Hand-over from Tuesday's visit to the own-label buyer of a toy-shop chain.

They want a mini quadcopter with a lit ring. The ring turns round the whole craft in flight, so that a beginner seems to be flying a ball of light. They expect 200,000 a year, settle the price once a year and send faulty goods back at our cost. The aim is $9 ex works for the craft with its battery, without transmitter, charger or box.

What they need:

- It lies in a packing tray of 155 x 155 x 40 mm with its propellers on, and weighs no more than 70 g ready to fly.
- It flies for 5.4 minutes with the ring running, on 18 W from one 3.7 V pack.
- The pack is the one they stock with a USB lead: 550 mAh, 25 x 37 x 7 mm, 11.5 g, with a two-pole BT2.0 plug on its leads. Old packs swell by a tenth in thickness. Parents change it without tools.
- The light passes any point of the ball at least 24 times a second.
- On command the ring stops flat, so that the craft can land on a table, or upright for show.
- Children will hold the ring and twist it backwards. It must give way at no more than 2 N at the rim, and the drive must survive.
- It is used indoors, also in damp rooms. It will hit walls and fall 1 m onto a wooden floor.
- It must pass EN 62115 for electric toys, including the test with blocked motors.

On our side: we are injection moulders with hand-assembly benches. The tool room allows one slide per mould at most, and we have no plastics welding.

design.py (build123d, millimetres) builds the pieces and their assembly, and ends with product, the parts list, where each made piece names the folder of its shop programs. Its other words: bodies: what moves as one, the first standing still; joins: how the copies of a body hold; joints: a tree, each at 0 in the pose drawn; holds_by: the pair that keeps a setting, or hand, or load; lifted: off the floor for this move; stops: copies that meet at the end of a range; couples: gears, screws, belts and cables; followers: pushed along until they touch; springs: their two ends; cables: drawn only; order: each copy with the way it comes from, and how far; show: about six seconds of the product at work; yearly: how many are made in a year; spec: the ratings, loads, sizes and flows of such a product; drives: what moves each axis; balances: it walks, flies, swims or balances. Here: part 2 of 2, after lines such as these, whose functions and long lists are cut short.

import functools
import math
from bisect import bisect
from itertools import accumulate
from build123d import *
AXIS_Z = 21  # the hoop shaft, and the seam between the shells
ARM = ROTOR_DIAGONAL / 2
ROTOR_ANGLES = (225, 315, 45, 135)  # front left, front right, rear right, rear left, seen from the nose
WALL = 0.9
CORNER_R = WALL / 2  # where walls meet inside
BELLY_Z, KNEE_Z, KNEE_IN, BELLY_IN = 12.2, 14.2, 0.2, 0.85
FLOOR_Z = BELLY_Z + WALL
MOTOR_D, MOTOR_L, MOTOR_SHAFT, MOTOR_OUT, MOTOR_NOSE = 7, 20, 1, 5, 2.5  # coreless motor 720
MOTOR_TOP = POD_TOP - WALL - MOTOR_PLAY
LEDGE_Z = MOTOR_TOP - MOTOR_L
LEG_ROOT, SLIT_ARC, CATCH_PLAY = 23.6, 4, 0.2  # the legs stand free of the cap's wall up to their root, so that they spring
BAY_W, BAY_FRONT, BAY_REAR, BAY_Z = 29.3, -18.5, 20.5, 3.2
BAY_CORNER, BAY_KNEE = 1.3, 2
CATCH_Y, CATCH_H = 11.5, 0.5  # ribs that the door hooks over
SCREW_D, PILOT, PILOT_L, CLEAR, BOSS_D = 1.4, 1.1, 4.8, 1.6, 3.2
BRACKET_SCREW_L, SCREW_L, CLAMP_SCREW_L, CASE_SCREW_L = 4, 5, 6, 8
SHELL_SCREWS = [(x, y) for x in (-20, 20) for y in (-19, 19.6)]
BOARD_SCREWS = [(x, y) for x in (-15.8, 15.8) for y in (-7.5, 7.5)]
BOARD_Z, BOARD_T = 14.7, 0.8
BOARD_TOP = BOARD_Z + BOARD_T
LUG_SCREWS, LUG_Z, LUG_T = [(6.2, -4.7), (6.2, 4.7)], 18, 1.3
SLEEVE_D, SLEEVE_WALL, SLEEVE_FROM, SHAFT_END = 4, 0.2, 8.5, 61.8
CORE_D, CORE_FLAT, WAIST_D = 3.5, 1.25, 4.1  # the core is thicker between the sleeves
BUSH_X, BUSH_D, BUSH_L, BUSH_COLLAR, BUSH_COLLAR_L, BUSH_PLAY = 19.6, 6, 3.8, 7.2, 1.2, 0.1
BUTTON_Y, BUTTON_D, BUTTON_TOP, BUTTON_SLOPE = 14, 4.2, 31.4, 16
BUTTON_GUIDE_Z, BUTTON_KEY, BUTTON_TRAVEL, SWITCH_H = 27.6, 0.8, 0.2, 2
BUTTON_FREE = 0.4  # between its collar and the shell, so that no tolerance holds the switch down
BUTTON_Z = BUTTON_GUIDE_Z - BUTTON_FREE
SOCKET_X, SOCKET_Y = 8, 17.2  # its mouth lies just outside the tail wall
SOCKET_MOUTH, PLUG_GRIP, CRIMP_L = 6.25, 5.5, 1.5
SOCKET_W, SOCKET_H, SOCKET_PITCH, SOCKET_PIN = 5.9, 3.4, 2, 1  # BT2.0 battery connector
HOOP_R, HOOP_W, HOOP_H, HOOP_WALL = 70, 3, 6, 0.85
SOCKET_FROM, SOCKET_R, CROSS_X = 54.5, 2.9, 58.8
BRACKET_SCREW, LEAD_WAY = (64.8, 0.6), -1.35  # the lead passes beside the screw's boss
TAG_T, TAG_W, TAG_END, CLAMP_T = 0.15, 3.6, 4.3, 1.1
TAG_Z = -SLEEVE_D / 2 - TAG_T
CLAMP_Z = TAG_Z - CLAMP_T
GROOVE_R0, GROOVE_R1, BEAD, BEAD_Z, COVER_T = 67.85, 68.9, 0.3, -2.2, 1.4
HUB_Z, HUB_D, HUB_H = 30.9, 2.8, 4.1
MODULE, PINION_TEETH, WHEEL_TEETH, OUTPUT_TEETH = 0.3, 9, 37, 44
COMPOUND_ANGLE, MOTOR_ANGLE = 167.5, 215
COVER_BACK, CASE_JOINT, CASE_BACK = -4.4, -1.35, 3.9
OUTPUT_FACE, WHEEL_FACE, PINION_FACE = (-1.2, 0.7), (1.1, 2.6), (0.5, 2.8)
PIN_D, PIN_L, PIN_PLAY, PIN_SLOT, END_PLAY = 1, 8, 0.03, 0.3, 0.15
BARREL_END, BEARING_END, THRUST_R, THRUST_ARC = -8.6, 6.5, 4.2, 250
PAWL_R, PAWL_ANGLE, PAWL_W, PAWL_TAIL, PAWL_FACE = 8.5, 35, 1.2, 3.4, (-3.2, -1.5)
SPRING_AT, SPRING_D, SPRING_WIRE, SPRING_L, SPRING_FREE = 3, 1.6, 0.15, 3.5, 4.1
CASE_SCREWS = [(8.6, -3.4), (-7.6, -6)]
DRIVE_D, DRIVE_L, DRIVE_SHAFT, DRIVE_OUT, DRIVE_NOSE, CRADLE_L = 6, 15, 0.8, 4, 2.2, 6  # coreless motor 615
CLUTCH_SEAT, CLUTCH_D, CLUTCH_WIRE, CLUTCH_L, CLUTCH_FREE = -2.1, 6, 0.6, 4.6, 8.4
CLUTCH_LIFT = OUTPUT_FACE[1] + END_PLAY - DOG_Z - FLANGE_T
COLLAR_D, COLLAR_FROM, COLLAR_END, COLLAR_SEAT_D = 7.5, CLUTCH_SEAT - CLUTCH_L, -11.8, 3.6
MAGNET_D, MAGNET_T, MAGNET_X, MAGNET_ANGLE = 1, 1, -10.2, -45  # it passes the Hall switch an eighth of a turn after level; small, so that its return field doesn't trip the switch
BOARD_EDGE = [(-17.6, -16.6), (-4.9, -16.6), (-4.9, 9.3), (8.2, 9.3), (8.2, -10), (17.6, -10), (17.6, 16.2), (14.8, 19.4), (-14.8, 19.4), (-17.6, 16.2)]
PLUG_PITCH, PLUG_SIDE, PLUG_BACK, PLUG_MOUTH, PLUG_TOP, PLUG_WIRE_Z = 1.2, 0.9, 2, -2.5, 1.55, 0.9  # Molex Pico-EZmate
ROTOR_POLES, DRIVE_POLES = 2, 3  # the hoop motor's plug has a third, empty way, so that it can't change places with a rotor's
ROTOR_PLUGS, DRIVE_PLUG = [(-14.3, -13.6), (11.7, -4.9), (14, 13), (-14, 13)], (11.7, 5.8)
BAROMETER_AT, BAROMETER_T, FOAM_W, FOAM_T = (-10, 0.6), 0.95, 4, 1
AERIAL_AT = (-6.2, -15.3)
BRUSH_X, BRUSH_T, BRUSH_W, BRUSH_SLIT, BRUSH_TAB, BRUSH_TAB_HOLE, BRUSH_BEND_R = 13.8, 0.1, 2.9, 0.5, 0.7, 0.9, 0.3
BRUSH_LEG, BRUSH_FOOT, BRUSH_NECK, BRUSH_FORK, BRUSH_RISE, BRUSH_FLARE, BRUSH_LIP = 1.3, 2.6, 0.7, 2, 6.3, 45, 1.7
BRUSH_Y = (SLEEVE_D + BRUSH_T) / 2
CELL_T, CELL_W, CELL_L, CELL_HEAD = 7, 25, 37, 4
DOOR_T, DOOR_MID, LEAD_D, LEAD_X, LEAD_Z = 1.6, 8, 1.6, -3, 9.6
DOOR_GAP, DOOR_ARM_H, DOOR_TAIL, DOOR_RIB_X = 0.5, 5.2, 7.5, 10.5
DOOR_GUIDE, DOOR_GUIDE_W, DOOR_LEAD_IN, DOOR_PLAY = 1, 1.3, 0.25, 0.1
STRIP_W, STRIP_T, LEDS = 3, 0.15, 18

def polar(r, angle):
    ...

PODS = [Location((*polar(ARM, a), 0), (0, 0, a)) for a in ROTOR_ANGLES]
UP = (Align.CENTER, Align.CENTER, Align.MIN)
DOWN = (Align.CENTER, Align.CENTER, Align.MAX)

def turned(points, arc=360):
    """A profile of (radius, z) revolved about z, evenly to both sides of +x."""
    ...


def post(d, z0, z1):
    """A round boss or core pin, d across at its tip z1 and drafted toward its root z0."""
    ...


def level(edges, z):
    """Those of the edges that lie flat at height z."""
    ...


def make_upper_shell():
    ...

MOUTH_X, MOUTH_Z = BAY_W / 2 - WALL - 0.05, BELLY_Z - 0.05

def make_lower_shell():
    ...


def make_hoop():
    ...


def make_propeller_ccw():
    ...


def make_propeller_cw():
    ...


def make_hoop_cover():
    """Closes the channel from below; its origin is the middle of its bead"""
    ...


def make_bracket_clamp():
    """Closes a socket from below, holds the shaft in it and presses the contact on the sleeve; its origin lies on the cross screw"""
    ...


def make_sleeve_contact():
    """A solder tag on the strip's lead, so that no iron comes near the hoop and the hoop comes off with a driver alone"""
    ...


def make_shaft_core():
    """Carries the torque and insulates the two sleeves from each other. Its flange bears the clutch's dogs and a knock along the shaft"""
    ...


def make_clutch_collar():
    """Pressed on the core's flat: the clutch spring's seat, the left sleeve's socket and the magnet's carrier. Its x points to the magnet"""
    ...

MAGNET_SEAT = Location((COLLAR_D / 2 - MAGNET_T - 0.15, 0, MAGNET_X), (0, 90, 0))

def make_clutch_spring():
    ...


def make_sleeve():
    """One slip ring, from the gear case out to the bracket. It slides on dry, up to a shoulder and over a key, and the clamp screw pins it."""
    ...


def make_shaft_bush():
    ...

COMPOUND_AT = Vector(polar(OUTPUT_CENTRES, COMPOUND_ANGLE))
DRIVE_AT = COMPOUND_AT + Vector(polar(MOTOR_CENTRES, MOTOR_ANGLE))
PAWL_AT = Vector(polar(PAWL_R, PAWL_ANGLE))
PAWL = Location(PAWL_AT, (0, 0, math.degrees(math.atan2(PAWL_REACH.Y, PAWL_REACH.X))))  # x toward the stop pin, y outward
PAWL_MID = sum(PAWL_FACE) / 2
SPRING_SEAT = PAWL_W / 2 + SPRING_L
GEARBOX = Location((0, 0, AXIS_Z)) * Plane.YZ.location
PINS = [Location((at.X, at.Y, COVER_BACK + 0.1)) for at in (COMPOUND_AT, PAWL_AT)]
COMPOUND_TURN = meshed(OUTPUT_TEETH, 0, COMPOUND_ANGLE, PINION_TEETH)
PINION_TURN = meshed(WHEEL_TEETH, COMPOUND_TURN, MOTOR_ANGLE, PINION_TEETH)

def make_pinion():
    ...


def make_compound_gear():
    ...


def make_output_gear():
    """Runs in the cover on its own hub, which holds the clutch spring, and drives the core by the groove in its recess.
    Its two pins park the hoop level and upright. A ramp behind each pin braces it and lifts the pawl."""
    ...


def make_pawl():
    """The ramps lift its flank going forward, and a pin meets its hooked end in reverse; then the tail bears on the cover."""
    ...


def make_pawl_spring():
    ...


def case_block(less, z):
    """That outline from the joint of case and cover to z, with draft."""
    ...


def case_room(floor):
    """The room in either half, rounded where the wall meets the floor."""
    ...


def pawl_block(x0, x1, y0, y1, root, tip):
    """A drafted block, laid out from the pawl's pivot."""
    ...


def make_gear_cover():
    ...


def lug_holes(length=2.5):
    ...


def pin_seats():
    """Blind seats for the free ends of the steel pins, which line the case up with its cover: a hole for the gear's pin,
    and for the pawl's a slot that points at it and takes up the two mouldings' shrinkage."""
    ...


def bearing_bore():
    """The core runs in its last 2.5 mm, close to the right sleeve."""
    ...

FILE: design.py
def make_gear_case():
    floor, r = CASE_BACK - WALL, DRIVE_D / 2
    with BuildPart() as inside:
        with Locations(*CASE_SCREWS, polar(PAWL_R + 0.5, PAWL_ANGLE)):
            add(post(BOSS_D, floor, CASE_JOINT))
        add(pawl_block(SPRING_AT - 0.6, SPRING_AT + 0.6, SPRING_SEAT - 1, SPRING_SEAT + 2, floor, CASE_JOINT))  # closes the spring's pocket
        add(case_block(WALL / 2, CASE_BACK), mode=Mode.INTERSECT)
    with BuildPart() as case:
        add(case_block(0, CASE_BACK))
        add(case_room(floor), mode=Mode.SUBTRACT)
        add(inside.part)
        # the thrust face for the output gear and the core's flange, cut away for the wheel; the bearing outside it
        face = OUTPUT_FACE[1] + END_PLAY
        add(turned([(1, floor), (THRUST_R + 0.05, floor), (THRUST_R, face), (1, face)], THRUST_ARC).rotate(Axis.Z, COMPOUND_ANGLE - 180))
        fillet(level(case.edges(Select.LAST).filter_by(GeomType.CIRCLE).filter_by(lambda edge: edge.radius > THRUST_R), floor), CORNER_R)
        add(post(WAIST_D + 2 * WALL, CASE_BACK, BEARING_END))
        fillet(level(case.edges(Select.LAST), CASE_BACK), CORNER_R - 0.1)  # it ends short of the lugs
        with Locations(DRIVE_AT):  # the cradle: a press seat for the 6 mm can
            end = CASE_BACK + CRADLE_L
            add(turned([(r - 0.025, CASE_BACK), (r + WALL, CASE_BACK), (r + WALL - 0.06, end), (r + 0.25, end), (r + 0.04, end - 0.4), (r - 0.025, CASE_BACK + 3)]))
            Hole(1.9)
        for x, y in LUG_SCREWS:
            with BuildSketch(Plane.XY.offset(CASE_BACK)):
                with Locations((y, LUG_Z - AXIS_Z + LUG_T / 2)):
                    Rectangle(BOSS_D + 0.3, LUG_T + 0.05)
            extrude(amount=x + BOSS_D / 2 - CASE_BACK, taper=0.55)
        add(lug_holes().moved(Location((0, -0.5))), mode=Mode.SUBTRACT)
        add(bearing_bore(), mode=Mode.SUBTRACT)
        with Locations(*CASE_SCREWS):
            add(post(CLEAR, CASE_JOINT, CASE_BACK), mode=Mode.SUBTRACT)
        with Locations(COMPOUND_AT, PAWL_AT):
            add(post(2.4, CASE_BACK, CASE_BACK + 0.8))
        add(pin_seats(), mode=Mode.SUBTRACT)
    return case.part


# ======================================================================== door, button, brushes and boards

def make_battery_door():
    """Two arms snap over the bay's catches, and two guides centre it in the mouth. Pinching the arms' tails with about 5 N bows the plate and opens both hooks.
    Its origin is on the bay's end"""
    x0, catch = BAY_W / 2 + CATCH_H + 0.15, CATCH_Y - BAY_REAR - CATCH_PLAY
    x1, hook, guide = x0 + DOOR_T, x0 - CATCH_H - 0.1, MOUTH_X - DOOR_PLAY
    with BuildPart() as door:
        for plate_z, guide_z in ((BELLY_Z - 0.1, MOUTH_Z - 0.3), (BAY_Z - 0.3, BAY_Z + BAY_KNEE + 0.1)):
            with BuildSketch():
                with Locations((0, DOOR_GAP)):
                    Rectangle(2 * (x1 + 0.05), DOOR_T, align=(Align.CENTER, Align.MIN))
            extrude(amount=plate_z - DOOR_MID, taper=0.55)
            with BuildSketch():
                Polygon((guide - DOOR_GUIDE_W, 1), (guide - DOOR_GUIDE_W, -DOOR_GUIDE), (guide - DOOR_LEAD_IN, -DOOR_GUIDE), (guide, DOOR_LEAD_IN - DOOR_GUIDE),
                        (guide, 0), (x0 + 0.5, 0), (x0 + 0.5, 1), align=None)
                mirror(about=Plane.YZ)
            extrude(amount=guide_z - DOOR_MID, taper=0.55)
        with Locations((-DOOR_RIB_X, 0), (DOOR_RIB_X, 0)):  # ribs that keep the cell in
            Box(WALL, 1, DOOR_ARM_H, align=(Align.CENTER, Align.MIN, Align.CENTER))
        with BuildSketch():
            Polygon((x0, catch), (hook, catch), (hook, catch - 0.5), (x0 + 0.1, catch - 1.8), (x1, catch - 1.8),
                    (x1, DOOR_TAIL - 2), (x1 + 0.7, DOOR_TAIL - 0.8), (x1 + 0.7, DOOR_TAIL - 0.3), (x1 + 0.4, DOOR_TAIL), (x0 + 0.3, DOOR_TAIL), (x0, DOOR_TAIL - 0.3), align=None)
            mirror(about=Plane.YZ)
        extrude(amount=DOOR_ARM_H / 2, both=True)
        with BuildSketch(Plane.XY.offset(LEAD_Z - DOOR_MID - 0.9)):
            with Locations((LEAD_X, 1)):
                Rectangle(2 * LEAD_D + 0.6, 4)
        extrude(amount=4, taper=-1, mode=Mode.SUBTRACT)
    return door.part


def make_power_button():
    """It stands on the switch; its origin is the top of its collar, which keeps it under the shell's guide."""
    r, top, foot = BUTTON_D / 2, BUTTON_TOP - BUTTON_Z, BOARD_TOP + SWITCH_H - BUTTON_Z
    with BuildPart() as button:
        add(turned([(0, foot), (1.45, foot), (1.6, -WALL), (r + 0.7, -WALL), (r + 0.7, 0), (r + 0.05, 0), (r, top + 1), (0, top + 1)]))
        split(bisect_by=Plane.XY.rotated((-BUTTON_SLOPE, 0, 0)).offset(top * math.cos(math.radians(BUTTON_SLOPE))), keep=Keep.BOTTOM)
        with Locations((0, -r, 0)):
            Box(BUTTON_KEY, 1.3, 1.5, align=UP)
    return button.part


BRUSH_TABS = [-(BRUSH_W - BRUSH_TAB) / 2, (BRUSH_W - BRUSH_TAB) / 2]


def make_brush():
    """A forked leaf that leans on a sleeve with both fingers; its flared lips let the shaft in. It stands on a flat foot, which sets its angle,
    and two tabs at the toe go through the board. Its origin is on the board under the leaf"""
    r, sole = BRUSH_BEND_R + BRUSH_T / 2, BRUSH_T / 2
    with BuildPart() as brush:
        with BuildLine(mode=Mode.PRIVATE) as path:
            FilletPolyline((-BRUSH_FOOT, -BRUSH_LEG), (-BRUSH_FOOT, sole), (0, sole), (0, BRUSH_RISE), Vector(0, BRUSH_RISE) + Vector(polar(BRUSH_LIP, 90 - BRUSH_FLARE)), radius=r)
        with BuildSketch(Plane.XY.offset(-BRUSH_LEG)):
            with Locations((0, -BRUSH_FOOT)):
                Rectangle(BRUSH_W, BRUSH_T)
        sweep(path=Plane.YZ * path.wire())
        with Locations((0, -BRUSH_FOOT, 1)):
            Box(BRUSH_W - 2 * BRUSH_TAB, 2 * BRUSH_NECK, 1 + BRUSH_LEG, align=DOWN, mode=Mode.SUBTRACT)
        with BuildSketch(Plane.XZ):
            with Locations((0, BRUSH_FORK + BRUSH_RISE)):
                SlotOverall(2 * BRUSH_RISE, BRUSH_SLIT, rotation=90)
        extrude(amount=BRUSH_LIP, both=True, mode=Mode.SUBTRACT)
    return brush.part


def pin_row(count, pitch):
    return [(k - (count - 1) / 2) * pitch for k in range(count)]


def make_flight_board():
    with BuildPart() as board:
        with BuildSketch() as plan:
            Polygon(*BOARD_EDGE, align=None)
            fillet(plan.vertices(), 0.6)
        extrude(amount=BOARD_T)
        with Locations(*BOARD_SCREWS):
            Hole(CLEAR / 2)
        with Locations(AERIAL_AT):
            Hole(0.25)
        with Locations(*[(SOCKET_X + u, SOCKET_Y) for u in pin_row(2, SOCKET_PITCH)]):
            Hole(SOCKET_PIN / 2 + 0.1)
        with Locations(*[(side * (BRUSH_X + u), side * (BRUSH_Y - BRUSH_FOOT)) for side in (-1, 1) for u in BRUSH_TABS]):
            Hole(BRUSH_TAB_HOLE / 2)
    return board.part


def make_barometer_foam():
    """Open-cell foam that keeps the propellers' wash off the barometer. Its gummed side sticks to the shell's floor, and the chip's port presses into its dry side"""
    with BuildPart() as foam:
        with BuildSketch():
            RectangleRounded(FOAM_W, FOAM_W, 0.6)
        extrude(amount=FOAM_T)
    return foam.part


# ======================================================================== bought parts

def coreless_can(d, length, shaft, nose):
    """The front face lies on z = 0."""
    with BuildPart() as can:
        Cylinder(d / 2, length, align=DOWN)
        fillet(can.edges().group_by(Axis.Z)[-1], 0.4)
        Cylinder(nose / 2, 0.5, align=UP)
        with Locations((0, 0, -length)):
            Cylinder(d / 2 - 0.5, 0.8, mode=Mode.SUBTRACT)
        with Locations((0, 0, 0.5)):
            Hole(shaft / 2 + 0.03, length - 1.5)
    return can.part


def coreless_shaft(length, shaft, out):
    with BuildPart() as pin:
        with Locations((0, 0, out)):
            Cylinder(shaft / 2, out + length - 3, align=DOWN)
        chamfer(pin.edges().group_by(Axis.Z)[-1], 0.1)
    return pin.part


def make_rotor_motor():
    return coreless_can(MOTOR_D, MOTOR_L, MOTOR_SHAFT, MOTOR_NOSE)


def make_rotor_motor_shaft():
    return coreless_shaft(MOTOR_L, MOTOR_SHAFT, MOTOR_OUT)


def make_hoop_motor():
    return coreless_can(DRIVE_D, DRIVE_L, DRIVE_SHAFT, DRIVE_NOSE)


def make_hoop_motor_shaft():
    """Straight-knurled where the pinion sits."""
    with BuildPart() as pin:
        add(coreless_shaft(DRIVE_L, DRIVE_SHAFT, DRIVE_OUT))
        with Locations((0, 0, CASE_BACK - sum(PINION_FACE) / 2)):
            with PolarLocations(DRIVE_SHAFT / 2 - 0.01, 8):
                Box(0.06, 0.06, 1.8, rotation=(0, 0, 45))
    return pin.part


def make_cell():
    with BuildPart() as cell:
        Box(CELL_W, CELL_L - CELL_HEAD, CELL_T, align=(Align.CENTER, Align.MIN, Align.MIN))
        fillet(cell.edges().filter_by(Axis.Y), 2)
        chamfer(cell.faces().sort_by(Axis.Y)[0].edges(), 0.4)
        with Locations((0, CELL_L - CELL_HEAD, 0.7)):  # the protection board, under tape
            Box(CELL_W - 1.5, CELL_HEAD, CELL_T - 1.4, align=(Align.CENTER, Align.MIN, Align.MIN))
    return cell.part


def make_led_strip():
    r = GROOVE_R0 + 0.06
    with BuildPart() as strip:
        add(turned([(r, 0), (r + STRIP_T, 0), (r + STRIP_T, STRIP_W), (r, STRIP_W)], 358))
        with Locations((0, 0, STRIP_W / 2)):
            with PolarLocations(r + STRIP_T + 0.25, LEDS, 180 / LEDS):
                Box(0.6, 1.6, 1.5)
    return strip.part


def make_index_magnet():
    with BuildPart() as disc:
        Cylinder(MAGNET_D / 2, MAGNET_T, align=UP)
        chamfer(disc.edges().filter_by(GeomType.CIRCLE), 0.15)
    return disc.part


def make_power_switch():
    with BuildPart() as switch:
        Box(3.9, 3, SWITCH_H - 0.5, align=UP)
        Box(5, 1.4, 0.15, align=UP)
        with Locations((0, 0, SWITCH_H - 0.5)):
            Hole(0.95, 0.5 + BUTTON_TRAVEL)
    return switch.part


def make_power_switch_plunger():
    with BuildPart() as plunger:
        with Locations((0, 0, SWITCH_H)):
            Cylinder(0.9, 1, align=DOWN)
    return plunger.part


def make_barometer():
    with BuildPart() as chip:
        Box(2, 2.5, BAROMETER_T, align=UP)
    return chip.part


def plug_plan(poles, less):
    """The Pico-EZmate plug's outline, less a margin; its two ears key it, and its leads leave toward -y."""
    w = poles * PLUG_PITCH / 2 + PLUG_SIDE
    with BuildSketch() as plan:
        with Locations((0, PLUG_MOUTH)):
            Rectangle(2 * (w - 0.6 - less), PLUG_BACK - PLUG_MOUTH - 0.5 - less, align=(Align.CENTER, Align.MIN))
        with Locations((0, 0.5)):
            Rectangle(2 * (w - 0.3 - less), 1 - 2 * less)
    return plan.sketch


def ezmate_header(poles):
    """Molex Pico-EZmate header, surface mount; pin 1 lies on -x."""
    with BuildPart() as socket:
        with Locations((0, PLUG_MOUTH)):
            Box(poles * PLUG_PITCH + 2 * PLUG_SIDE, PLUG_BACK - PLUG_MOUTH, PLUG_TOP - 0.15, align=(Align.CENTER, Align.MIN, Align.MIN))
        extrude(Plane.XY.offset(0.3) * plug_plan(poles, 0), amount=PLUG_TOP, mode=Mode.SUBTRACT)
    return socket.part


def ezmate_plug(poles):
    with BuildPart() as plug:
        extrude(Plane.XY.offset(0.3) * plug_plan(poles, -0.01), amount=PLUG_TOP - 0.3)
    return plug.part


def make_motor_socket():
    return ezmate_header(ROTOR_POLES)


def make_motor_plug():
    return ezmate_plug(ROTOR_POLES)


def make_hoop_motor_socket():
    return ezmate_header(DRIVE_POLES)


def make_hoop_motor_plug():
    return ezmate_plug(DRIVE_POLES)


def keyed_bar(less, y0, y1):
    """The BT2.0 housing's section, less a margin; its two upper corners are cut off to key it."""
    with BuildPart() as bar:
        with BuildSketch(Plane.XZ.offset(-y1)) as section:
            with Locations((0, SOCKET_H / 2)):
                Rectangle(SOCKET_W - 2 * less, SOCKET_H - 2 * less)
            chamfer(section.vertices().group_by(Axis.Y)[-1], 0.9 - 0.6 * less)
        extrude(amount=y1 - y0)
    return bar.part


def make_battery_socket():
    """BT2.0 side-entry header; its origin lies between the solder pins, and its mouth faces +y. Pins and pitch are the standard's."""
    with BuildPart() as socket:
        add(keyed_bar(0, -1.35, SOCKET_MOUTH))
        add(keyed_bar(0.4, 1.8, 7), mode=Mode.SUBTRACT)
        with Locations(*[(x, 0) for x in pin_row(2, SOCKET_PITCH)]):
            Cylinder(SOCKET_PIN / 2, BOARD_T + 0.6, align=DOWN)
    return socket.part


PLUG_END = SOCKET_MOUTH + 0.2 + PLUG_GRIP


def make_battery_plug():
    """Its grip stands clear of the tail, and ends in a rim for the fingers."""
    with BuildPart() as plug:
        add(keyed_bar(0.39, 1.8, PLUG_END - PLUG_GRIP))
        add(keyed_bar(0, PLUG_END - PLUG_GRIP, PLUG_END))
        add(keyed_bar(-0.3, PLUG_END - 0.8, PLUG_END))
        with Locations(*[Location((x, PLUG_END, SOCKET_H / 2), (-90, 0, 0)) for x in pin_row(2, SOCKET_PITCH)]):  # the leads run in to the contacts
            Hole(LEAD_D / 2 + 0.05, PLUG_GRIP + CRIMP_L)
    return plug.part


def screw(length, point=1.12):
    """A 1.4 pan head tapping screw with a cross recess; the head bears on z = 0."""
    r, tip = SCREW_D / 2, 0.15 if point > 1 else 0.55
    with BuildPart() as bolt:
        add(turned([(0, -length), (tip, -length), (r, point - length), (r, 0), (1.35, 0), (1.35, 0.65), (0.95, 1.15), (0, 1.15)]))
        with Locations((0, 0, 1.15)):
            with PolarLocations(0, 2, 0, 180):
                Box(1.4, 0.35, 0.6, align=DOWN, mode=Mode.SUBTRACT)
    return bolt.part


def make_shell_screw():
    return screw(SCREW_L)


def make_case_screw():
    return screw(CASE_SCREW_L, 0.15)


def make_clamp_screw():
    return screw(CLAMP_SCREW_L, 0.15)


def make_bracket_screw():
    return screw(BRACKET_SCREW_L, 0.15)


def make_steel_pin():
    with BuildPart() as pin:
        Cylinder(PIN_D / 2, PIN_L, align=UP)
        chamfer(pin.edges().filter_by(GeomType.CIRCLE), 0.1)
    return pin.part


# ======================================================================== places

HOOP = Location((0, 0, AXIS_Z))
SIDES = [HOOP * Rot(0, 0, angle) for angle in (0, 180)]
MOTORS = [Location((*polar(ARM, a), MOTOR_TOP)) for a in ROTOR_ANGLES]
PROPELLERS = [Location((*polar(ARM, a), HUB_Z), (0, 0, turn)) for a, turn in zip(ROTOR_ANGLES, (135, 45, 135, 45))]
DRIVE = GEARBOX * Location((DRIVE_AT.X, DRIVE_AT.Y, CASE_BACK), (180, 0, 0))
COLLAR = GEARBOX * Rot(0, 0, MAGNET_ANGLE)
CLUTCH = GEARBOX * Location((0, 0, COLLAR_FROM))
SPRING = GEARBOX * PAWL * Location((SPRING_AT, PAWL_W / 2, PAWL_MID), (-90, 0, 0))
PLUGS = [Location((x, y, BOARD_TOP), (0, 0, math.copysign(90, x))) for x, y in (*ROTOR_PLUGS, DRIVE_PLUG)]  # the leads leave outward
CELL_AT = (0, BAY_FRONT + 1.25, BAY_Z + WALL + 0.01)
STRIP_Z = BEAD_Z + COVER_T / 2 + 0.05

if __name__ == "__main__":
    motor, motor_shaft, ccw, cw = make_rotor_motor(), make_rotor_motor_shaft(), make_propeller_ccw(), make_propeller_cw()
    sleeve, bush, clamp, brush, pin = make_sleeve(), make_shaft_bush(), make_bracket_clamp(), make_brush(), make_steel_pin()
    socket, plug, tag = make_motor_socket(), make_motor_plug(), make_sleeve_contact()
    shell_screw, case_screw, clamp_screw, bracket_screw = make_shell_screw(), make_case_screw(), make_clamp_screw(), make_bracket_screw()
    assembly = Compound(children=[
        Location() * make_lower_shell(),  # Lower shell-1
        Location() * make_upper_shell(),  # Upper shell-1
        *[Location((x, y, AXIS_Z - WALL), (180, 0, 0)) * shell_screw for x, y in SHELL_SCREWS],  # Shell screw
        Location((0, BUTTON_Y, BUTTON_Z)) * make_power_button(),  # Power button-1
        Location(CELL_AT) * make_cell(),  # Cell-1
        Location((0, BAY_REAR, DOOR_MID)) * make_battery_door(),  # Battery door-1
        *[place * motor for place in MOTORS],  # Rotor motor
        *[place * motor_shaft for place in MOTORS],  # Rotor motor shaft
        *[place * ccw for place in PROPELLERS[0::2]],  # Propeller CCW
        *[place * cw for place in PROPELLERS[1::2]],  # Propeller CW
        Location((0, 0, BOARD_Z)) * make_flight_board(),  # Flight board-1
        *[Location((x, y, BOARD_TOP)) * shell_screw for x, y in BOARD_SCREWS],  # Shell screw
        *[place * socket for place in PLUGS[:4]],  # Motor socket
        *[place * plug for place in PLUGS[:4]],  # Motor plug
        PLUGS[4] * make_hoop_motor_socket(),  # Hoop motor socket-1
        PLUGS[4] * make_hoop_motor_plug(),  # Hoop motor plug-1
        Location((SOCKET_X, SOCKET_Y, BOARD_TOP)) * make_battery_socket(),  # Battery socket-1
        Location((SOCKET_X, SOCKET_Y, BOARD_TOP)) * make_battery_plug(),  # Battery plug-1
        Location((0, BUTTON_Y, BOARD_TOP)) * make_power_switch(),  # Power switch-1
        Location((0, BUTTON_Y, BOARD_TOP)) * make_power_switch_plunger(),  # Power switch plunger-1
        Location((*BAROMETER_AT, BOARD_Z), (180, 0, 0)) * make_barometer(),  # Barometer-1
        Location((*BAROMETER_AT, FLOOR_Z)) * make_barometer_foam(),  # Barometer foam-1
        *[side * Location((BRUSH_X, BRUSH_Y, BOARD_TOP - AXIS_Z)) * brush for side in SIDES],  # Brush
        GEARBOX * make_gear_case(),  # Gear case-1
        GEARBOX * make_gear_cover(),  # Gear cover-1
        *[GEARBOX * Location((x, y, CASE_BACK)) * case_screw for x, y in CASE_SCREWS],  # Case screw
        *[Location((x, y, LUG_Z + LUG_T)) * shell_screw for x, y in LUG_SCREWS],  # Shell screw
        *[GEARBOX * place * pin for place in PINS],  # Steel pin
        DRIVE * make_hoop_motor(),  # Hoop motor-1
        DRIVE * make_hoop_motor_shaft(),  # Hoop motor shaft-1
        GEARBOX * Location(DRIVE_AT, (0, 0, PINION_TURN)) * make_pinion(),  # Pinion-1
        GEARBOX * Location(COMPOUND_AT, (0, 0, COMPOUND_TURN)) * make_compound_gear(),  # Compound gear-1
        GEARBOX * make_output_gear(),  # Output gear-1
        GEARBOX * PAWL * Location((0, 0, PAWL_MID)) * make_pawl(),  # Pawl-1
        SPRING * make_pawl_spring(),  # Pawl spring-1
        HOOP * make_shaft_core(),  # Shaft core-1
        CLUTCH * make_clutch_spring(),  # Clutch spring-1
        COLLAR * make_clutch_collar(),  # Clutch collar-1
        COLLAR * MAGNET_SEAT * make_index_magnet(),  # Index magnet-1
        *[side * Location((SLEEVE_FROM, 0, 0)) * sleeve for side in SIDES],  # Sleeve
        *[side * Location((BUSH_X, 0, 0), (0, 90, 0)) * bush for side in SIDES],  # Shaft bush
        HOOP * make_hoop(),  # Hoop-1
        HOOP * Location((0, 0, STRIP_Z), (0, 0, 1)) * make_led_strip(),  # LED strip-1
        HOOP * Location((0, 0, BEAD_Z)) * make_hoop_cover(),  # Hoop cover-1
        *[side * Location((CROSS_X, 0, TAG_Z)) * tag for side in SIDES],  # Sleeve contact
        *[side * Location((CROSS_X, 0, CLAMP_Z)) * clamp for side in SIDES],  # Bracket clamp
        *[side * Location((CROSS_X, 0, CLAMP_Z), (180, 0, 0)) * clamp_screw for side in SIDES],  # Clamp screw
        *[side * Location((*BRACKET_SCREW, CLAMP_Z), (180, 0, 0)) * bracket_screw for side in SIDES],  # Bracket screw
    ])


# ======================================================================== product

def spot(place, *point):
    return [round(v, 3) for v in (place * Location(point)).position]


def lead(d, finish, *points, body="frame"):
    """A wire through (point, heading) pairs."""
    return {"d": d, "finish": finish + " plastic", "through": [[body, [round(v, 2) for v in p], [round(v, 3) for v in Vector(way).normalized()]] for p, way in points]}


def heading(place, *way):
    return (place * Location(way)).position - place.position


def into_plug(plug, pole, poles=ROTOR_POLES):
    """Where a lead enters its plug: pole 0 is pin 1, the plus."""
    return spot(plug, pin_row(poles, PLUG_PITCH)[pole], PLUG_MOUTH, PLUG_WIRE_Z), heading(plug, 0, 1, 0)


def rotor_lead(k, pole):
    """From under the can, up the duct, along the arm past the screw boss, and into the plug. Red and white are the plus, on every rotor."""
    pod, side, flank = PODS[k], 2 * pole - 1, 1 if k % 2 else -1
    y, z = side * 0.35, BOARD_TOP + PLUG_WIRE_Z
    run = [((0.1, y, LEDGE_Z + 0.4), (0, 0, -1)), ((-1.95, y, 6.6), (-1, 0, 0)), ((-4, y, 8.8), (0, 0, 1)), ((-4, y, z - 2.4), (0, 0, 1)),
           ((-6.4, y + flank * 0.5, z), (-1, flank * 0.5, 0)), ((-13.4, y + flank * 4.3, z), (-1, flank * 0.35, 0))]
    run = [(spot(pod, *point), heading(pod, *way)) for point, way in run]
    if k == 1:  # round the end of the hoop motor
        run += [((21.3 + y, -11, z), (-0.1, 1, 0)), ((19.3 + y, -6.6 + y, z), (-1, 1, 0))]
    return lead(0.6, (("white", "black"), ("red", "blue"))[k % 2][pole], *run, into_plug(PLUGS[k], pole))


def drive_lead(pole):
    """It passes under the shaft, so that it can't sag onto it."""
    side = 2 * pole - 1
    x, y, z = spot(DRIVE, 0, side * 0.4, 0.4 - DRIVE_L)
    lane = 16.5 + side * 0.35
    return lead(0.6, ("red", "blue")[pole], ((x, y, z), (1, 0, 0)), ((x + 2.7 + side * 0.35, DRIVE_AT.X + 2.7, z), (0, 1, 0)), ((lane + 2.3, -7.3 + side * 0.25, 18.2), (-1, 0.8, -0.1)),
                ((lane, -3, 17.6), (0, 1, -0.1)), ((lane, 2.5, 17), (0, 1, -0.1)), into_plug(PLUGS[4], pole, DRIVE_POLES))


def cell_lead(side, colour):
    x, end = LEAD_X + side * (LEAD_D / 2 + 0.05), SOCKET_X + side * SOCKET_PITCH / 2
    return lead(LEAD_D, colour, ((x, CELL_AT[1] + CELL_L, LEAD_Z), (0, 1, 0)), ((x, SOCKET_Y + PLUG_END, LEAD_Z), (0, 1, 0)), ((3 + side * 0.6, 36, 13.4 - side * 0.85), (1.5, 0, 1)),
                *(((end, SOCKET_Y + y, BOARD_TOP + SOCKET_H / 2), (0, -1, 0)) for y in (PLUG_END, PLUG_END - PLUG_GRIP - CRIMP_L)))


def strip_lead(side, colour):
    y = side * (LEAD_WAY - 0.1)
    return lead(0.5, colour, ((side * (CROSS_X + TAG_END - 0.6), y, AXIS_Z + TAG_Z + TAG_T + 0.2), (side, 0, 0.3)), ((side * (HOOP_R - HOOP_W + 1), y, AXIS_Z - 0.5), (side, 0, 0.2)), body="hoop")


def made(folder, material, finish, **more):
    return {"folder": folder, "material": material, "finish": finish, **more}


def bought(name, material, finish, grams, **more):
    return {"bought": name, "material": material, "finish": finish, "grams": grams, **more}


def flat_ended(length, grams):
    return bought(f"tapping screw PB {SCREW_D} x {length}, pan head, cross recess, flat end", "steel", "zinc steel", grams,
                  threads=[{"male": True, "d": SCREW_D, "pitch": -0.45, "from": [0, 0, 0], "to": [0, 0, -length]}])


def copies(name, first, last):
    return [f"{name}-{k}" for k in range(first, last + 1)]


def put(names, way, travel):
    return {"put": [names] if isinstance(names, str) else names, "from": way, "travel": travel}


BODY, GLOW = "#54547a plastic", "#e9f1f4 plastic"
VOLTS, ROTOR_OHMS, HOOP_OHMS = 3.7, 0.6, 5.5
ROTOR_MOTOR = f"coreless motor 7 x 20, shaft 1, {VOLTS} V, 55000 rpm, {ROTOR_OHMS} ohm, leads AWG 28"  # bought two of each hand, which differ in brush timing and lead colours
HOOP_MOTOR = f"coreless motor 6 x 15, knurled shaft 0.8, {VOLTS} V, 30000 rpm, {HOOP_OHMS} ohm"
SWITCH = "tact switch 4 x 3 x 2, SMD, 1.6 N"
ABOVE, BELOW, RIGHT, LEFT, BEHIND = [0, 0, 1], [0, 0, -1], [1, 0, 0], [-1, 0, 0], [0, 1, 0]
ROTORS = [f"rotor {k}" for k in (1, 2, 3, 4)]
PROPELLER_OF = ["Propeller CCW-1", "Propeller CW-1", "Propeller CCW-2", "Propeller CW-2"]
RATIO = WHEEL_TEETH * OUTPUT_TEETH / PINION_TEETH**2


def spin(turns):
    return {name: 360 * turns for name in ROTORS}


product = {
    "name": "Mini quadcopter with a spinning LED hoop",
    "yearly": 200000,
    "pieces": {
        "Lower shell": made("lower_shell", "ABS", BODY),
        "Upper shell": made("upper_shell", "ABS", BODY),
        "Battery door": made("battery_door", "ABS", BODY),
        "Power button": made("power_button", "ABS", BODY),
        "Propeller CCW": made("propeller_ccw", "PP", "#3a3a40 plastic"),
        "Propeller CW": made("propeller_cw", "PP", "#3a3a40 plastic"),
        "Hoop": made("hoop", "PP", GLOW),
        "Hoop cover": made("hoop_cover", "PP", GLOW),
        "Bracket clamp": made("bracket_clamp", "PA6-GF30", GLOW),
        "Sleeve contact": made("sleeve_contact", "brass C260", "tin"),
        "Shaft core": made("shaft_core", "PA6-GF30", "black plastic"),
        "Sleeve": made("sleeve", "stainless steel 304", "#1c1c20 metal"),  # hard-drawn tube, blackened, and left bright under brush and contact
        "Clutch collar": made("clutch_collar", "PA6", "#e8e0c8 plastic"),
        "Clutch spring": made("clutch_spring", "stainless steel 304", "stainless steel"),
        "Shaft bush": made("shaft_bush", "acetal (POM)", "black plastic"),
        "Gear case": made("gear_case", "acetal (POM)", "grey plastic"),
        "Gear cover": made("gear_cover", "acetal (POM)", "grey plastic"),
        "Pinion": made("pinion", "PA6", "#e8e0c8 plastic"),
        "Compound gear": made("compound_gear", "PA6", "#e8e0c8 plastic"),
        "Output gear": made("output_gear", "PA6", "#e8e0c8 plastic"),
        "Pawl": made("pawl", "acetal (POM)", "white plastic"),
        "Pawl spring": made("pawl_spring", "stainless steel 304", "stainless steel"),
        "Brush": made("brush", "phosphor bronze", "silver", flexible=True),  # it runs in contact grease
        "Flight board": made("flight_board", "FR4", "green"),
        "Barometer foam": made("barometer_foam", "foam", "black foam"),
        "Rotor motor": bought(ROTOR_MOTOR, "steel", "blackened steel", 3.31),
        "Rotor motor shaft": bought(ROTOR_MOTOR, "stainless steel", "steel", 0.18),
        "Hoop motor": bought(HOOP_MOTOR, "steel, nickel plated", "nickel", 1.6),
        "Hoop motor shaft": bought(HOOP_MOTOR, "stainless steel", "steel", 0.09),
        "Cell": bought("lithium polymer pouch cell 702535, 3.7 V, 550 mAh, 25 C, with protection board and thermistor", "cell in aluminium foil", "aluminium", 11.5),
        "LED strip": bought("flexible LED strip 3 mm, 18 self-cycling RGB LEDs, 3.7 V 0.6 W", "polyimide and copper", "white plastic", 0.7, flexible=True),
        "Index magnet": {"bought": f"MAGNET {MAGNET_D}x{MAGNET_T}"},
        "Power switch": bought(SWITCH, "PBT", "steel", 0.04),
        "Power switch plunger": bought(SWITCH, "PBT", "black plastic", 0.01),
        "Barometer": bought("pressure sensor chip BMP280", "steel", "steel", 0.01),
        "Motor socket": bought("Molex Pico-EZmate header 78171-0002, 2 poles, 3 A", "PA6", "white plastic", 0.06),
        "Motor plug": bought("Molex Pico-EZmate plug 78172-0002, 2 poles, 3 A", "PA6", "white plastic", 0.04),
        "Hoop motor socket": bought("Molex Pico-EZmate header 78171-0003, 3 poles, 3 A", "PA6", "white plastic", 0.08),
        "Hoop motor plug": bought("Molex Pico-EZmate plug 78172-0003, 3 poles, 3 A", "PA6", "white plastic", 0.05),
        "Battery socket": bought("BT2.0 header, side entry, 2 poles, 9 A", "PA6", "white plastic", 0.2),
        "Battery plug": bought("BT2.0 plug, 2 poles, 9 A", "PA6", "white plastic", 0.25),
        "Steel pin": {"bought": "ISO2338 1x8"},
        "Shell screw": {"bought": f"TAPPING {SCREW_D}x{SCREW_L}"},
        "Case screw": flat_ended(CASE_SCREW_L, 0.13),
        "Clamp screw": flat_ended(CLAMP_SCREW_L, 0.11),
        "Bracket screw": flat_ended(BRACKET_SCREW_L, 0.09),
    },
    "bodies": {
        "frame": ["Lower shell-1"],
        "output gear": ["Output gear-1"],
        "hoop": ["Shaft core-1", "Clutch collar-1", "Index magnet-1", "Hoop-1", "Hoop cover-1", "LED strip-1", *copies("Sleeve", 1, 2),
                 *copies("Sleeve contact", 1, 2), *copies("Bracket clamp", 1, 2), *copies("Clamp screw", 1, 2), *copies("Bracket screw", 1, 2)],
        **{name: [f"Rotor motor shaft-{k + 1}", PROPELLER_OF[k]] for k, name in enumerate(ROTORS)},
        "compound gear": ["Compound gear-1"],
        "hoop rotor": ["Hoop motor shaft-1", "Pinion-1"],
        "pawl": ["Pawl-1"],
        "button": ["Power button-1"],
        "plunger": ["Power switch plunger-1"],
    },
    "joins": [
        ["Upper shell-1", "Lower shell-1", "snap"],
        ["Battery door-1", "Lower shell-1", "snap"],
        ["Hoop cover-1", "Hoop-1", "snap"],  # a ramped bead all round, backed by the channel's inner wall
        *[[name, "Lower shell-1", "press"] for name in copies("Rotor motor", 1, 4)],
        *[[name, f"Rotor motor shaft-{k + 1}", "press"] for k, name in enumerate(PROPELLER_OF)],
        ["Hoop motor-1", "Gear case-1", "press"],
        ["Pinion-1", "Hoop motor shaft-1", "press"],
        ["Clutch collar-1", "Shaft core-1", "press"],
        ["Index magnet-1", "Clutch collar-1", "press"],
        *[[name, "Gear cover-1", "press"] for name in copies("Steel pin", 1, 2)],
        *[[name, "Flight board-1", "solder"] for name in (*copies("Motor socket", 1, 4), "Hoop motor socket-1", *copies("Brush", 1, 2), "Battery socket-1", "Power switch-1", "Barometer-1")],
        ["Barometer foam-1", "Lower shell-1", "glue"],
        # The plugs hold by their contacts' springs and a friction ramp, and come off by hand
        *[[f"Motor plug-{k}", f"Motor socket-{k}", "press"] for k in range(1, 5)],
        ["Hoop motor plug-1", "Hoop motor socket-1", "press"],
        ["Battery plug-1", "Battery socket-1", "press"],
    ],

    "joints": [
        # The hoop turns all round forward only; in reverse the pawl stops it level or upright
        {"name": "hoop", "type": "hinge", "on": "frame", "moves": "output gear", "at": [0, 0, AXIS_Z], "axis": LEFT},
        # Forced against the pawl, the dogs ride out of their groove: the shaft shifts along itself and turns in the output gear
        {"name": "clutch", "type": "turn-slide", "on": "output gear", "moves": "hoop", "at": [CLUTCH_SEAT, 0, AXIS_Z], "axis": RIGHT, "range": {"slide": [0, CLUTCH_LIFT]},
         "holds_by": ["Shaft core-1", "Output gear-1"], "lifted": True},
        *[{"name": name, "type": "hinge", "on": "frame", "moves": name, "at": spot(MOTORS[k], 0, 0, 0), "axis": BELOW if k % 2 else ABOVE} for k, name in enumerate(ROTORS)],
        {"name": "compound gear", "type": "hinge", "on": "frame", "moves": "compound gear", "at": spot(GEARBOX, *COMPOUND_AT), "axis": LEFT},
        {"name": "hoop rotor", "type": "hinge", "on": "frame", "moves": "hoop rotor", "at": spot(DRIVE, 0, 0, 0), "axis": LEFT},
        {"name": "pawl", "type": "hinge", "on": "frame", "moves": "pawl", "at": spot(GEARBOX * PAWL, 0, 0, PAWL_MID), "axis": RIGHT, "range": [0, 14]},
        {"name": "button", "type": "slide", "on": "frame", "moves": "button", "at": [0, BUTTON_Y, BUTTON_GUIDE_Z], "axis": BELOW, "range": [-BUTTON_FREE, BUTTON_TRAVEL], "holds_by": "hand"},
        {"name": "plunger", "type": "slide", "on": "frame", "moves": "plunger", "at": [0, BUTTON_Y, BOARD_TOP + SWITCH_H], "axis": BELOW, "range": [0, BUTTON_TRAVEL]},
    ],
    "stops": [
        {"joint": "pawl", "at": 0, "between": ["Pawl-1", "Gear cover-1"]},
        {"joint": "button", "at": -BUTTON_FREE, "between": ["Power button-1", "Upper shell-1"]},
        {"joint": "plunger", "at": BUTTON_TRAVEL, "between": ["Power switch plunger-1", "Power switch-1"]},
    ],
    "couples": [
        {"follows": "compound gear", "drive": "hoop", "ratio": -OUTPUT_TEETH / PINION_TEETH, "between": ["Compound gear-1", "Output gear-1"]},
        {"follows": "hoop rotor", "drive": "compound gear", "ratio": -WHEEL_TEETH / PINION_TEETH, "between": ["Pinion-1", "Compound gear-1"]},
    ],
    "followers": [
        {"joint": "pawl", "between": ["Pawl-1", "Output gear-1"], "toward": -1},
        {"joint": "clutch.slide", "between": ["Shaft core-1", "Output gear-1"], "toward": -1},
        {"joint": "plunger", "between": ["Power switch plunger-1", "Power button-1"], "toward": -1},
    ],
    "springs": [
        {"copy": "Pawl spring-1", "from": ["pawl", spot(SPRING, 0, 0, 0)], "to": ["frame", spot(SPRING, 0, 0, SPRING_L)]},
        {"copy": "Clutch spring-1", "from": ["hoop", spot(CLUTCH, 0, 0, 0)], "to": ["output gear", spot(CLUTCH, 0, 0, CLUTCH_L)]},
    ],
    # The hoop motor gives 0.25 mN m steadily and 0.75 at stall; two stages pass on four fifths of it. Air, bearings, pawl and brushes take 2.2 at 900 rpm:
    # 0.14 A at 3 V, which warms the can by about 26 K.
    # A rotor hovers at 26000 rpm on 0.8 mN m and 1.3 A. With 0.08 ohm in the cell and 0.05 in each branch, four give 98 g at full throttle on a full cell,
    # 85 g at 3.8 V and 75 g at 3.5 V, where the craft lands itself: 1.6 to 1.3 times its 60 g, before the body takes about a twelfth from the wash.
    "drives": [
        {"joint": "hoop", "by": ["Hoop motor-1", "Hoop motor shaft-1"], "rated": round(0.00025 * RATIO * 0.8, 4), "peak": round(0.00075 * RATIO * 0.8, 4), "speed": 5400},
        *[{"joint": name, "by": [f"Rotor motor-{k + 1}", f"Rotor motor shaft-{k + 1}"], "rated": 0.0008, "peak": 0.0032, "speed": 192000} for k, name in enumerate(ROTORS)],
    ],
    "balances": True,
    # Rails. VBAT: the cell, 3.7 V, 4.5 A in hover and 8.6 A at full throttle, by its own lead to J1 and through the shunt R16.
    # +2V8: regulator U5, 45 mA, for processor, radio and sensors. The button SW1 enables it and the processor holds it on; off, the craft draws 20 uA.
    # Rotor motors 1 to 4: 2.1 A each at full throttle, switched by Q1 to Q4 with flywheel diodes D1 to D4, by their leads and 3 A plugs to J2 to J5.
    # A blocked rotor takes 5 A; the processor sees it at the shunt's amplifier U7 and shuts all gates within 20 ms. Rotors start on a ramp, under 2 A.
    # Hoop motor: 0.14 A running and 0.7 A at stall, either way from the bridge Q6 to Q9, by its leads and three-way plug to J6. Hall switch U6 on the board: one pulse a turn, for speed and parking.
    # LED strip: 0.16 A from VBAT through the resettable fuse F1 and the right brush, sleeve, contact and lead, back by the left ones to Q5.
    # Parking: when the cell is down to 3.6 V, 3.2 V in hover, the processor parks the hoop flat.
    # Stopping: on the power button, the transmitter's stop command or a crash, the processor shuts all gates; the cell's protection board guards against a short.
    "cables": [
        *[rotor_lead(k, pole) for k in range(4) for pole in (0, 1)],
        drive_lead(0), drive_lead(1),
        cell_lead(1, "red"), cell_lead(-1, "black"),
        strip_lead(1, "red"), strip_lead(-1, "black"),
        lead(0.5, "white", ((*AERIAL_AT, BOARD_TOP), ABOVE), ((*AERIAL_AT, 21), ABOVE), ((-8.8, -10, 27.2), (-0.4, 1, 0.4)), ((-10.5, 4, 28.5), BEHIND)),  # aerial, a quarter wave
    ],
    "order": [
        put("Lower shell-1", ABOVE, 30),
        put("Barometer foam-1", ABOVE, 20),
        *[put([f"Rotor motor-{k}", f"Rotor motor shaft-{k}"], ABOVE, 25) for k in range(1, 5)],
        {"group": "board", "steps": [
            {"put": ["Flight board-1"]},
            put(["Power switch-1", "Power switch plunger-1"], ABOVE, 8),
            put("Barometer-1", BELOW, 10),
            put([*copies("Motor socket", 1, 4), "Hoop motor socket-1", "Battery socket-1", *copies("Brush", 1, 2)], ABOVE, 10),
        ]},
        put("@board", ABOVE, 25),
        put(copies("Shell screw", 5, 8), ABOVE, 20),
        {"group": "motor side", "steps": [
            {"put": ["Hoop motor-1", "Hoop motor shaft-1"]},
            put("Pinion-1", LEFT, 8),
            put("Gear case-1", LEFT, 15),
        ]},
        {"group": "collar", "steps": [{"put": ["Clutch collar-1"]}, put("Index magnet-1", [round(v, 4) for v in heading(COLLAR, 1, 0, 0)], 5)]},
        {"group": "shaft", "steps": [{"put": ["Shaft core-1"]}, put("Output gear-1", LEFT, 70), put("Clutch spring-1", LEFT, 70), put("@collar", LEFT, 70)]},
        {"group": "drive", "steps": [
            {"put": ["Gear cover-1"]},
            put(copies("Steel pin", 1, 2), RIGHT, 12),
            put("Pawl-1", RIGHT, 12),
            put("Pawl spring-1", RIGHT, 12),
            put("@shaft", RIGHT, 70),
            put("Compound gear-1", RIGHT, 70),
            put("@motor side", RIGHT, 70),
            put(copies("Case screw", 1, 2), RIGHT, 15),
            put("Sleeve-1", RIGHT, 60), put("Sleeve-2", LEFT, 60),
            put("Shaft bush-1", RIGHT, 50), put("Shaft bush-2", LEFT, 50),
        ]},
        put("@drive", ABOVE, 25),
        put(copies("Shell screw", 9, 10), ABOVE, 20),
        put([*copies("Motor plug", 1, 4), "Hoop motor plug-1"], ABOVE, 20),
        {"group": "top", "steps": [{"put": ["Upper shell-1"]}, put("Power button-1", BELOW, 15)]},
        put("@top", ABOVE, 20),
        put(copies("Shell screw", 1, 4), BELOW, 25),
        {"group": "ring", "steps": [{"put": ["Hoop-1"]}, put("LED strip-1", BELOW, 10), put("Hoop cover-1", BELOW, 10)]},
        put("@ring", ABOVE, 20),
        put(copies("Sleeve contact", 1, 2), BELOW, 10),  # they come with the ring, hanging on the strip's leads
        put(copies("Bracket clamp", 1, 2), BELOW, 10),
        put([*copies("Clamp screw", 1, 2), *copies("Bracket screw", 1, 2)], BELOW, 12),
        put(PROPELLER_OF, ABOVE, 10),
        put("Cell-1", BEHIND, 40),
        put("Battery door-1", BEHIND, 14),
        put("Battery plug-1", BEHIND, 12),
    ],
    "show": [
        {"move": {"button": BUTTON_TRAVEL}, "seconds": 0.3},
        {"move": {"button": 0}, "light": True, "seconds": 0.3},
        {"move": spin(4), "seconds": 1.2},
        {"move": {**spin(20), "hoop": 990}, "seconds": 3, "steady": True},
        {"move": {**spin(24), "hoop": 1120}, "seconds": 0.8},
        {"move": {**spin(26), "hoop": 1080}, "seconds": 0.6},
    ],
    "spec": {"size": [140, 140, 35], "grams": 55, "volts": 3.7, "watts": 18, "run_hours": 0.09},
}
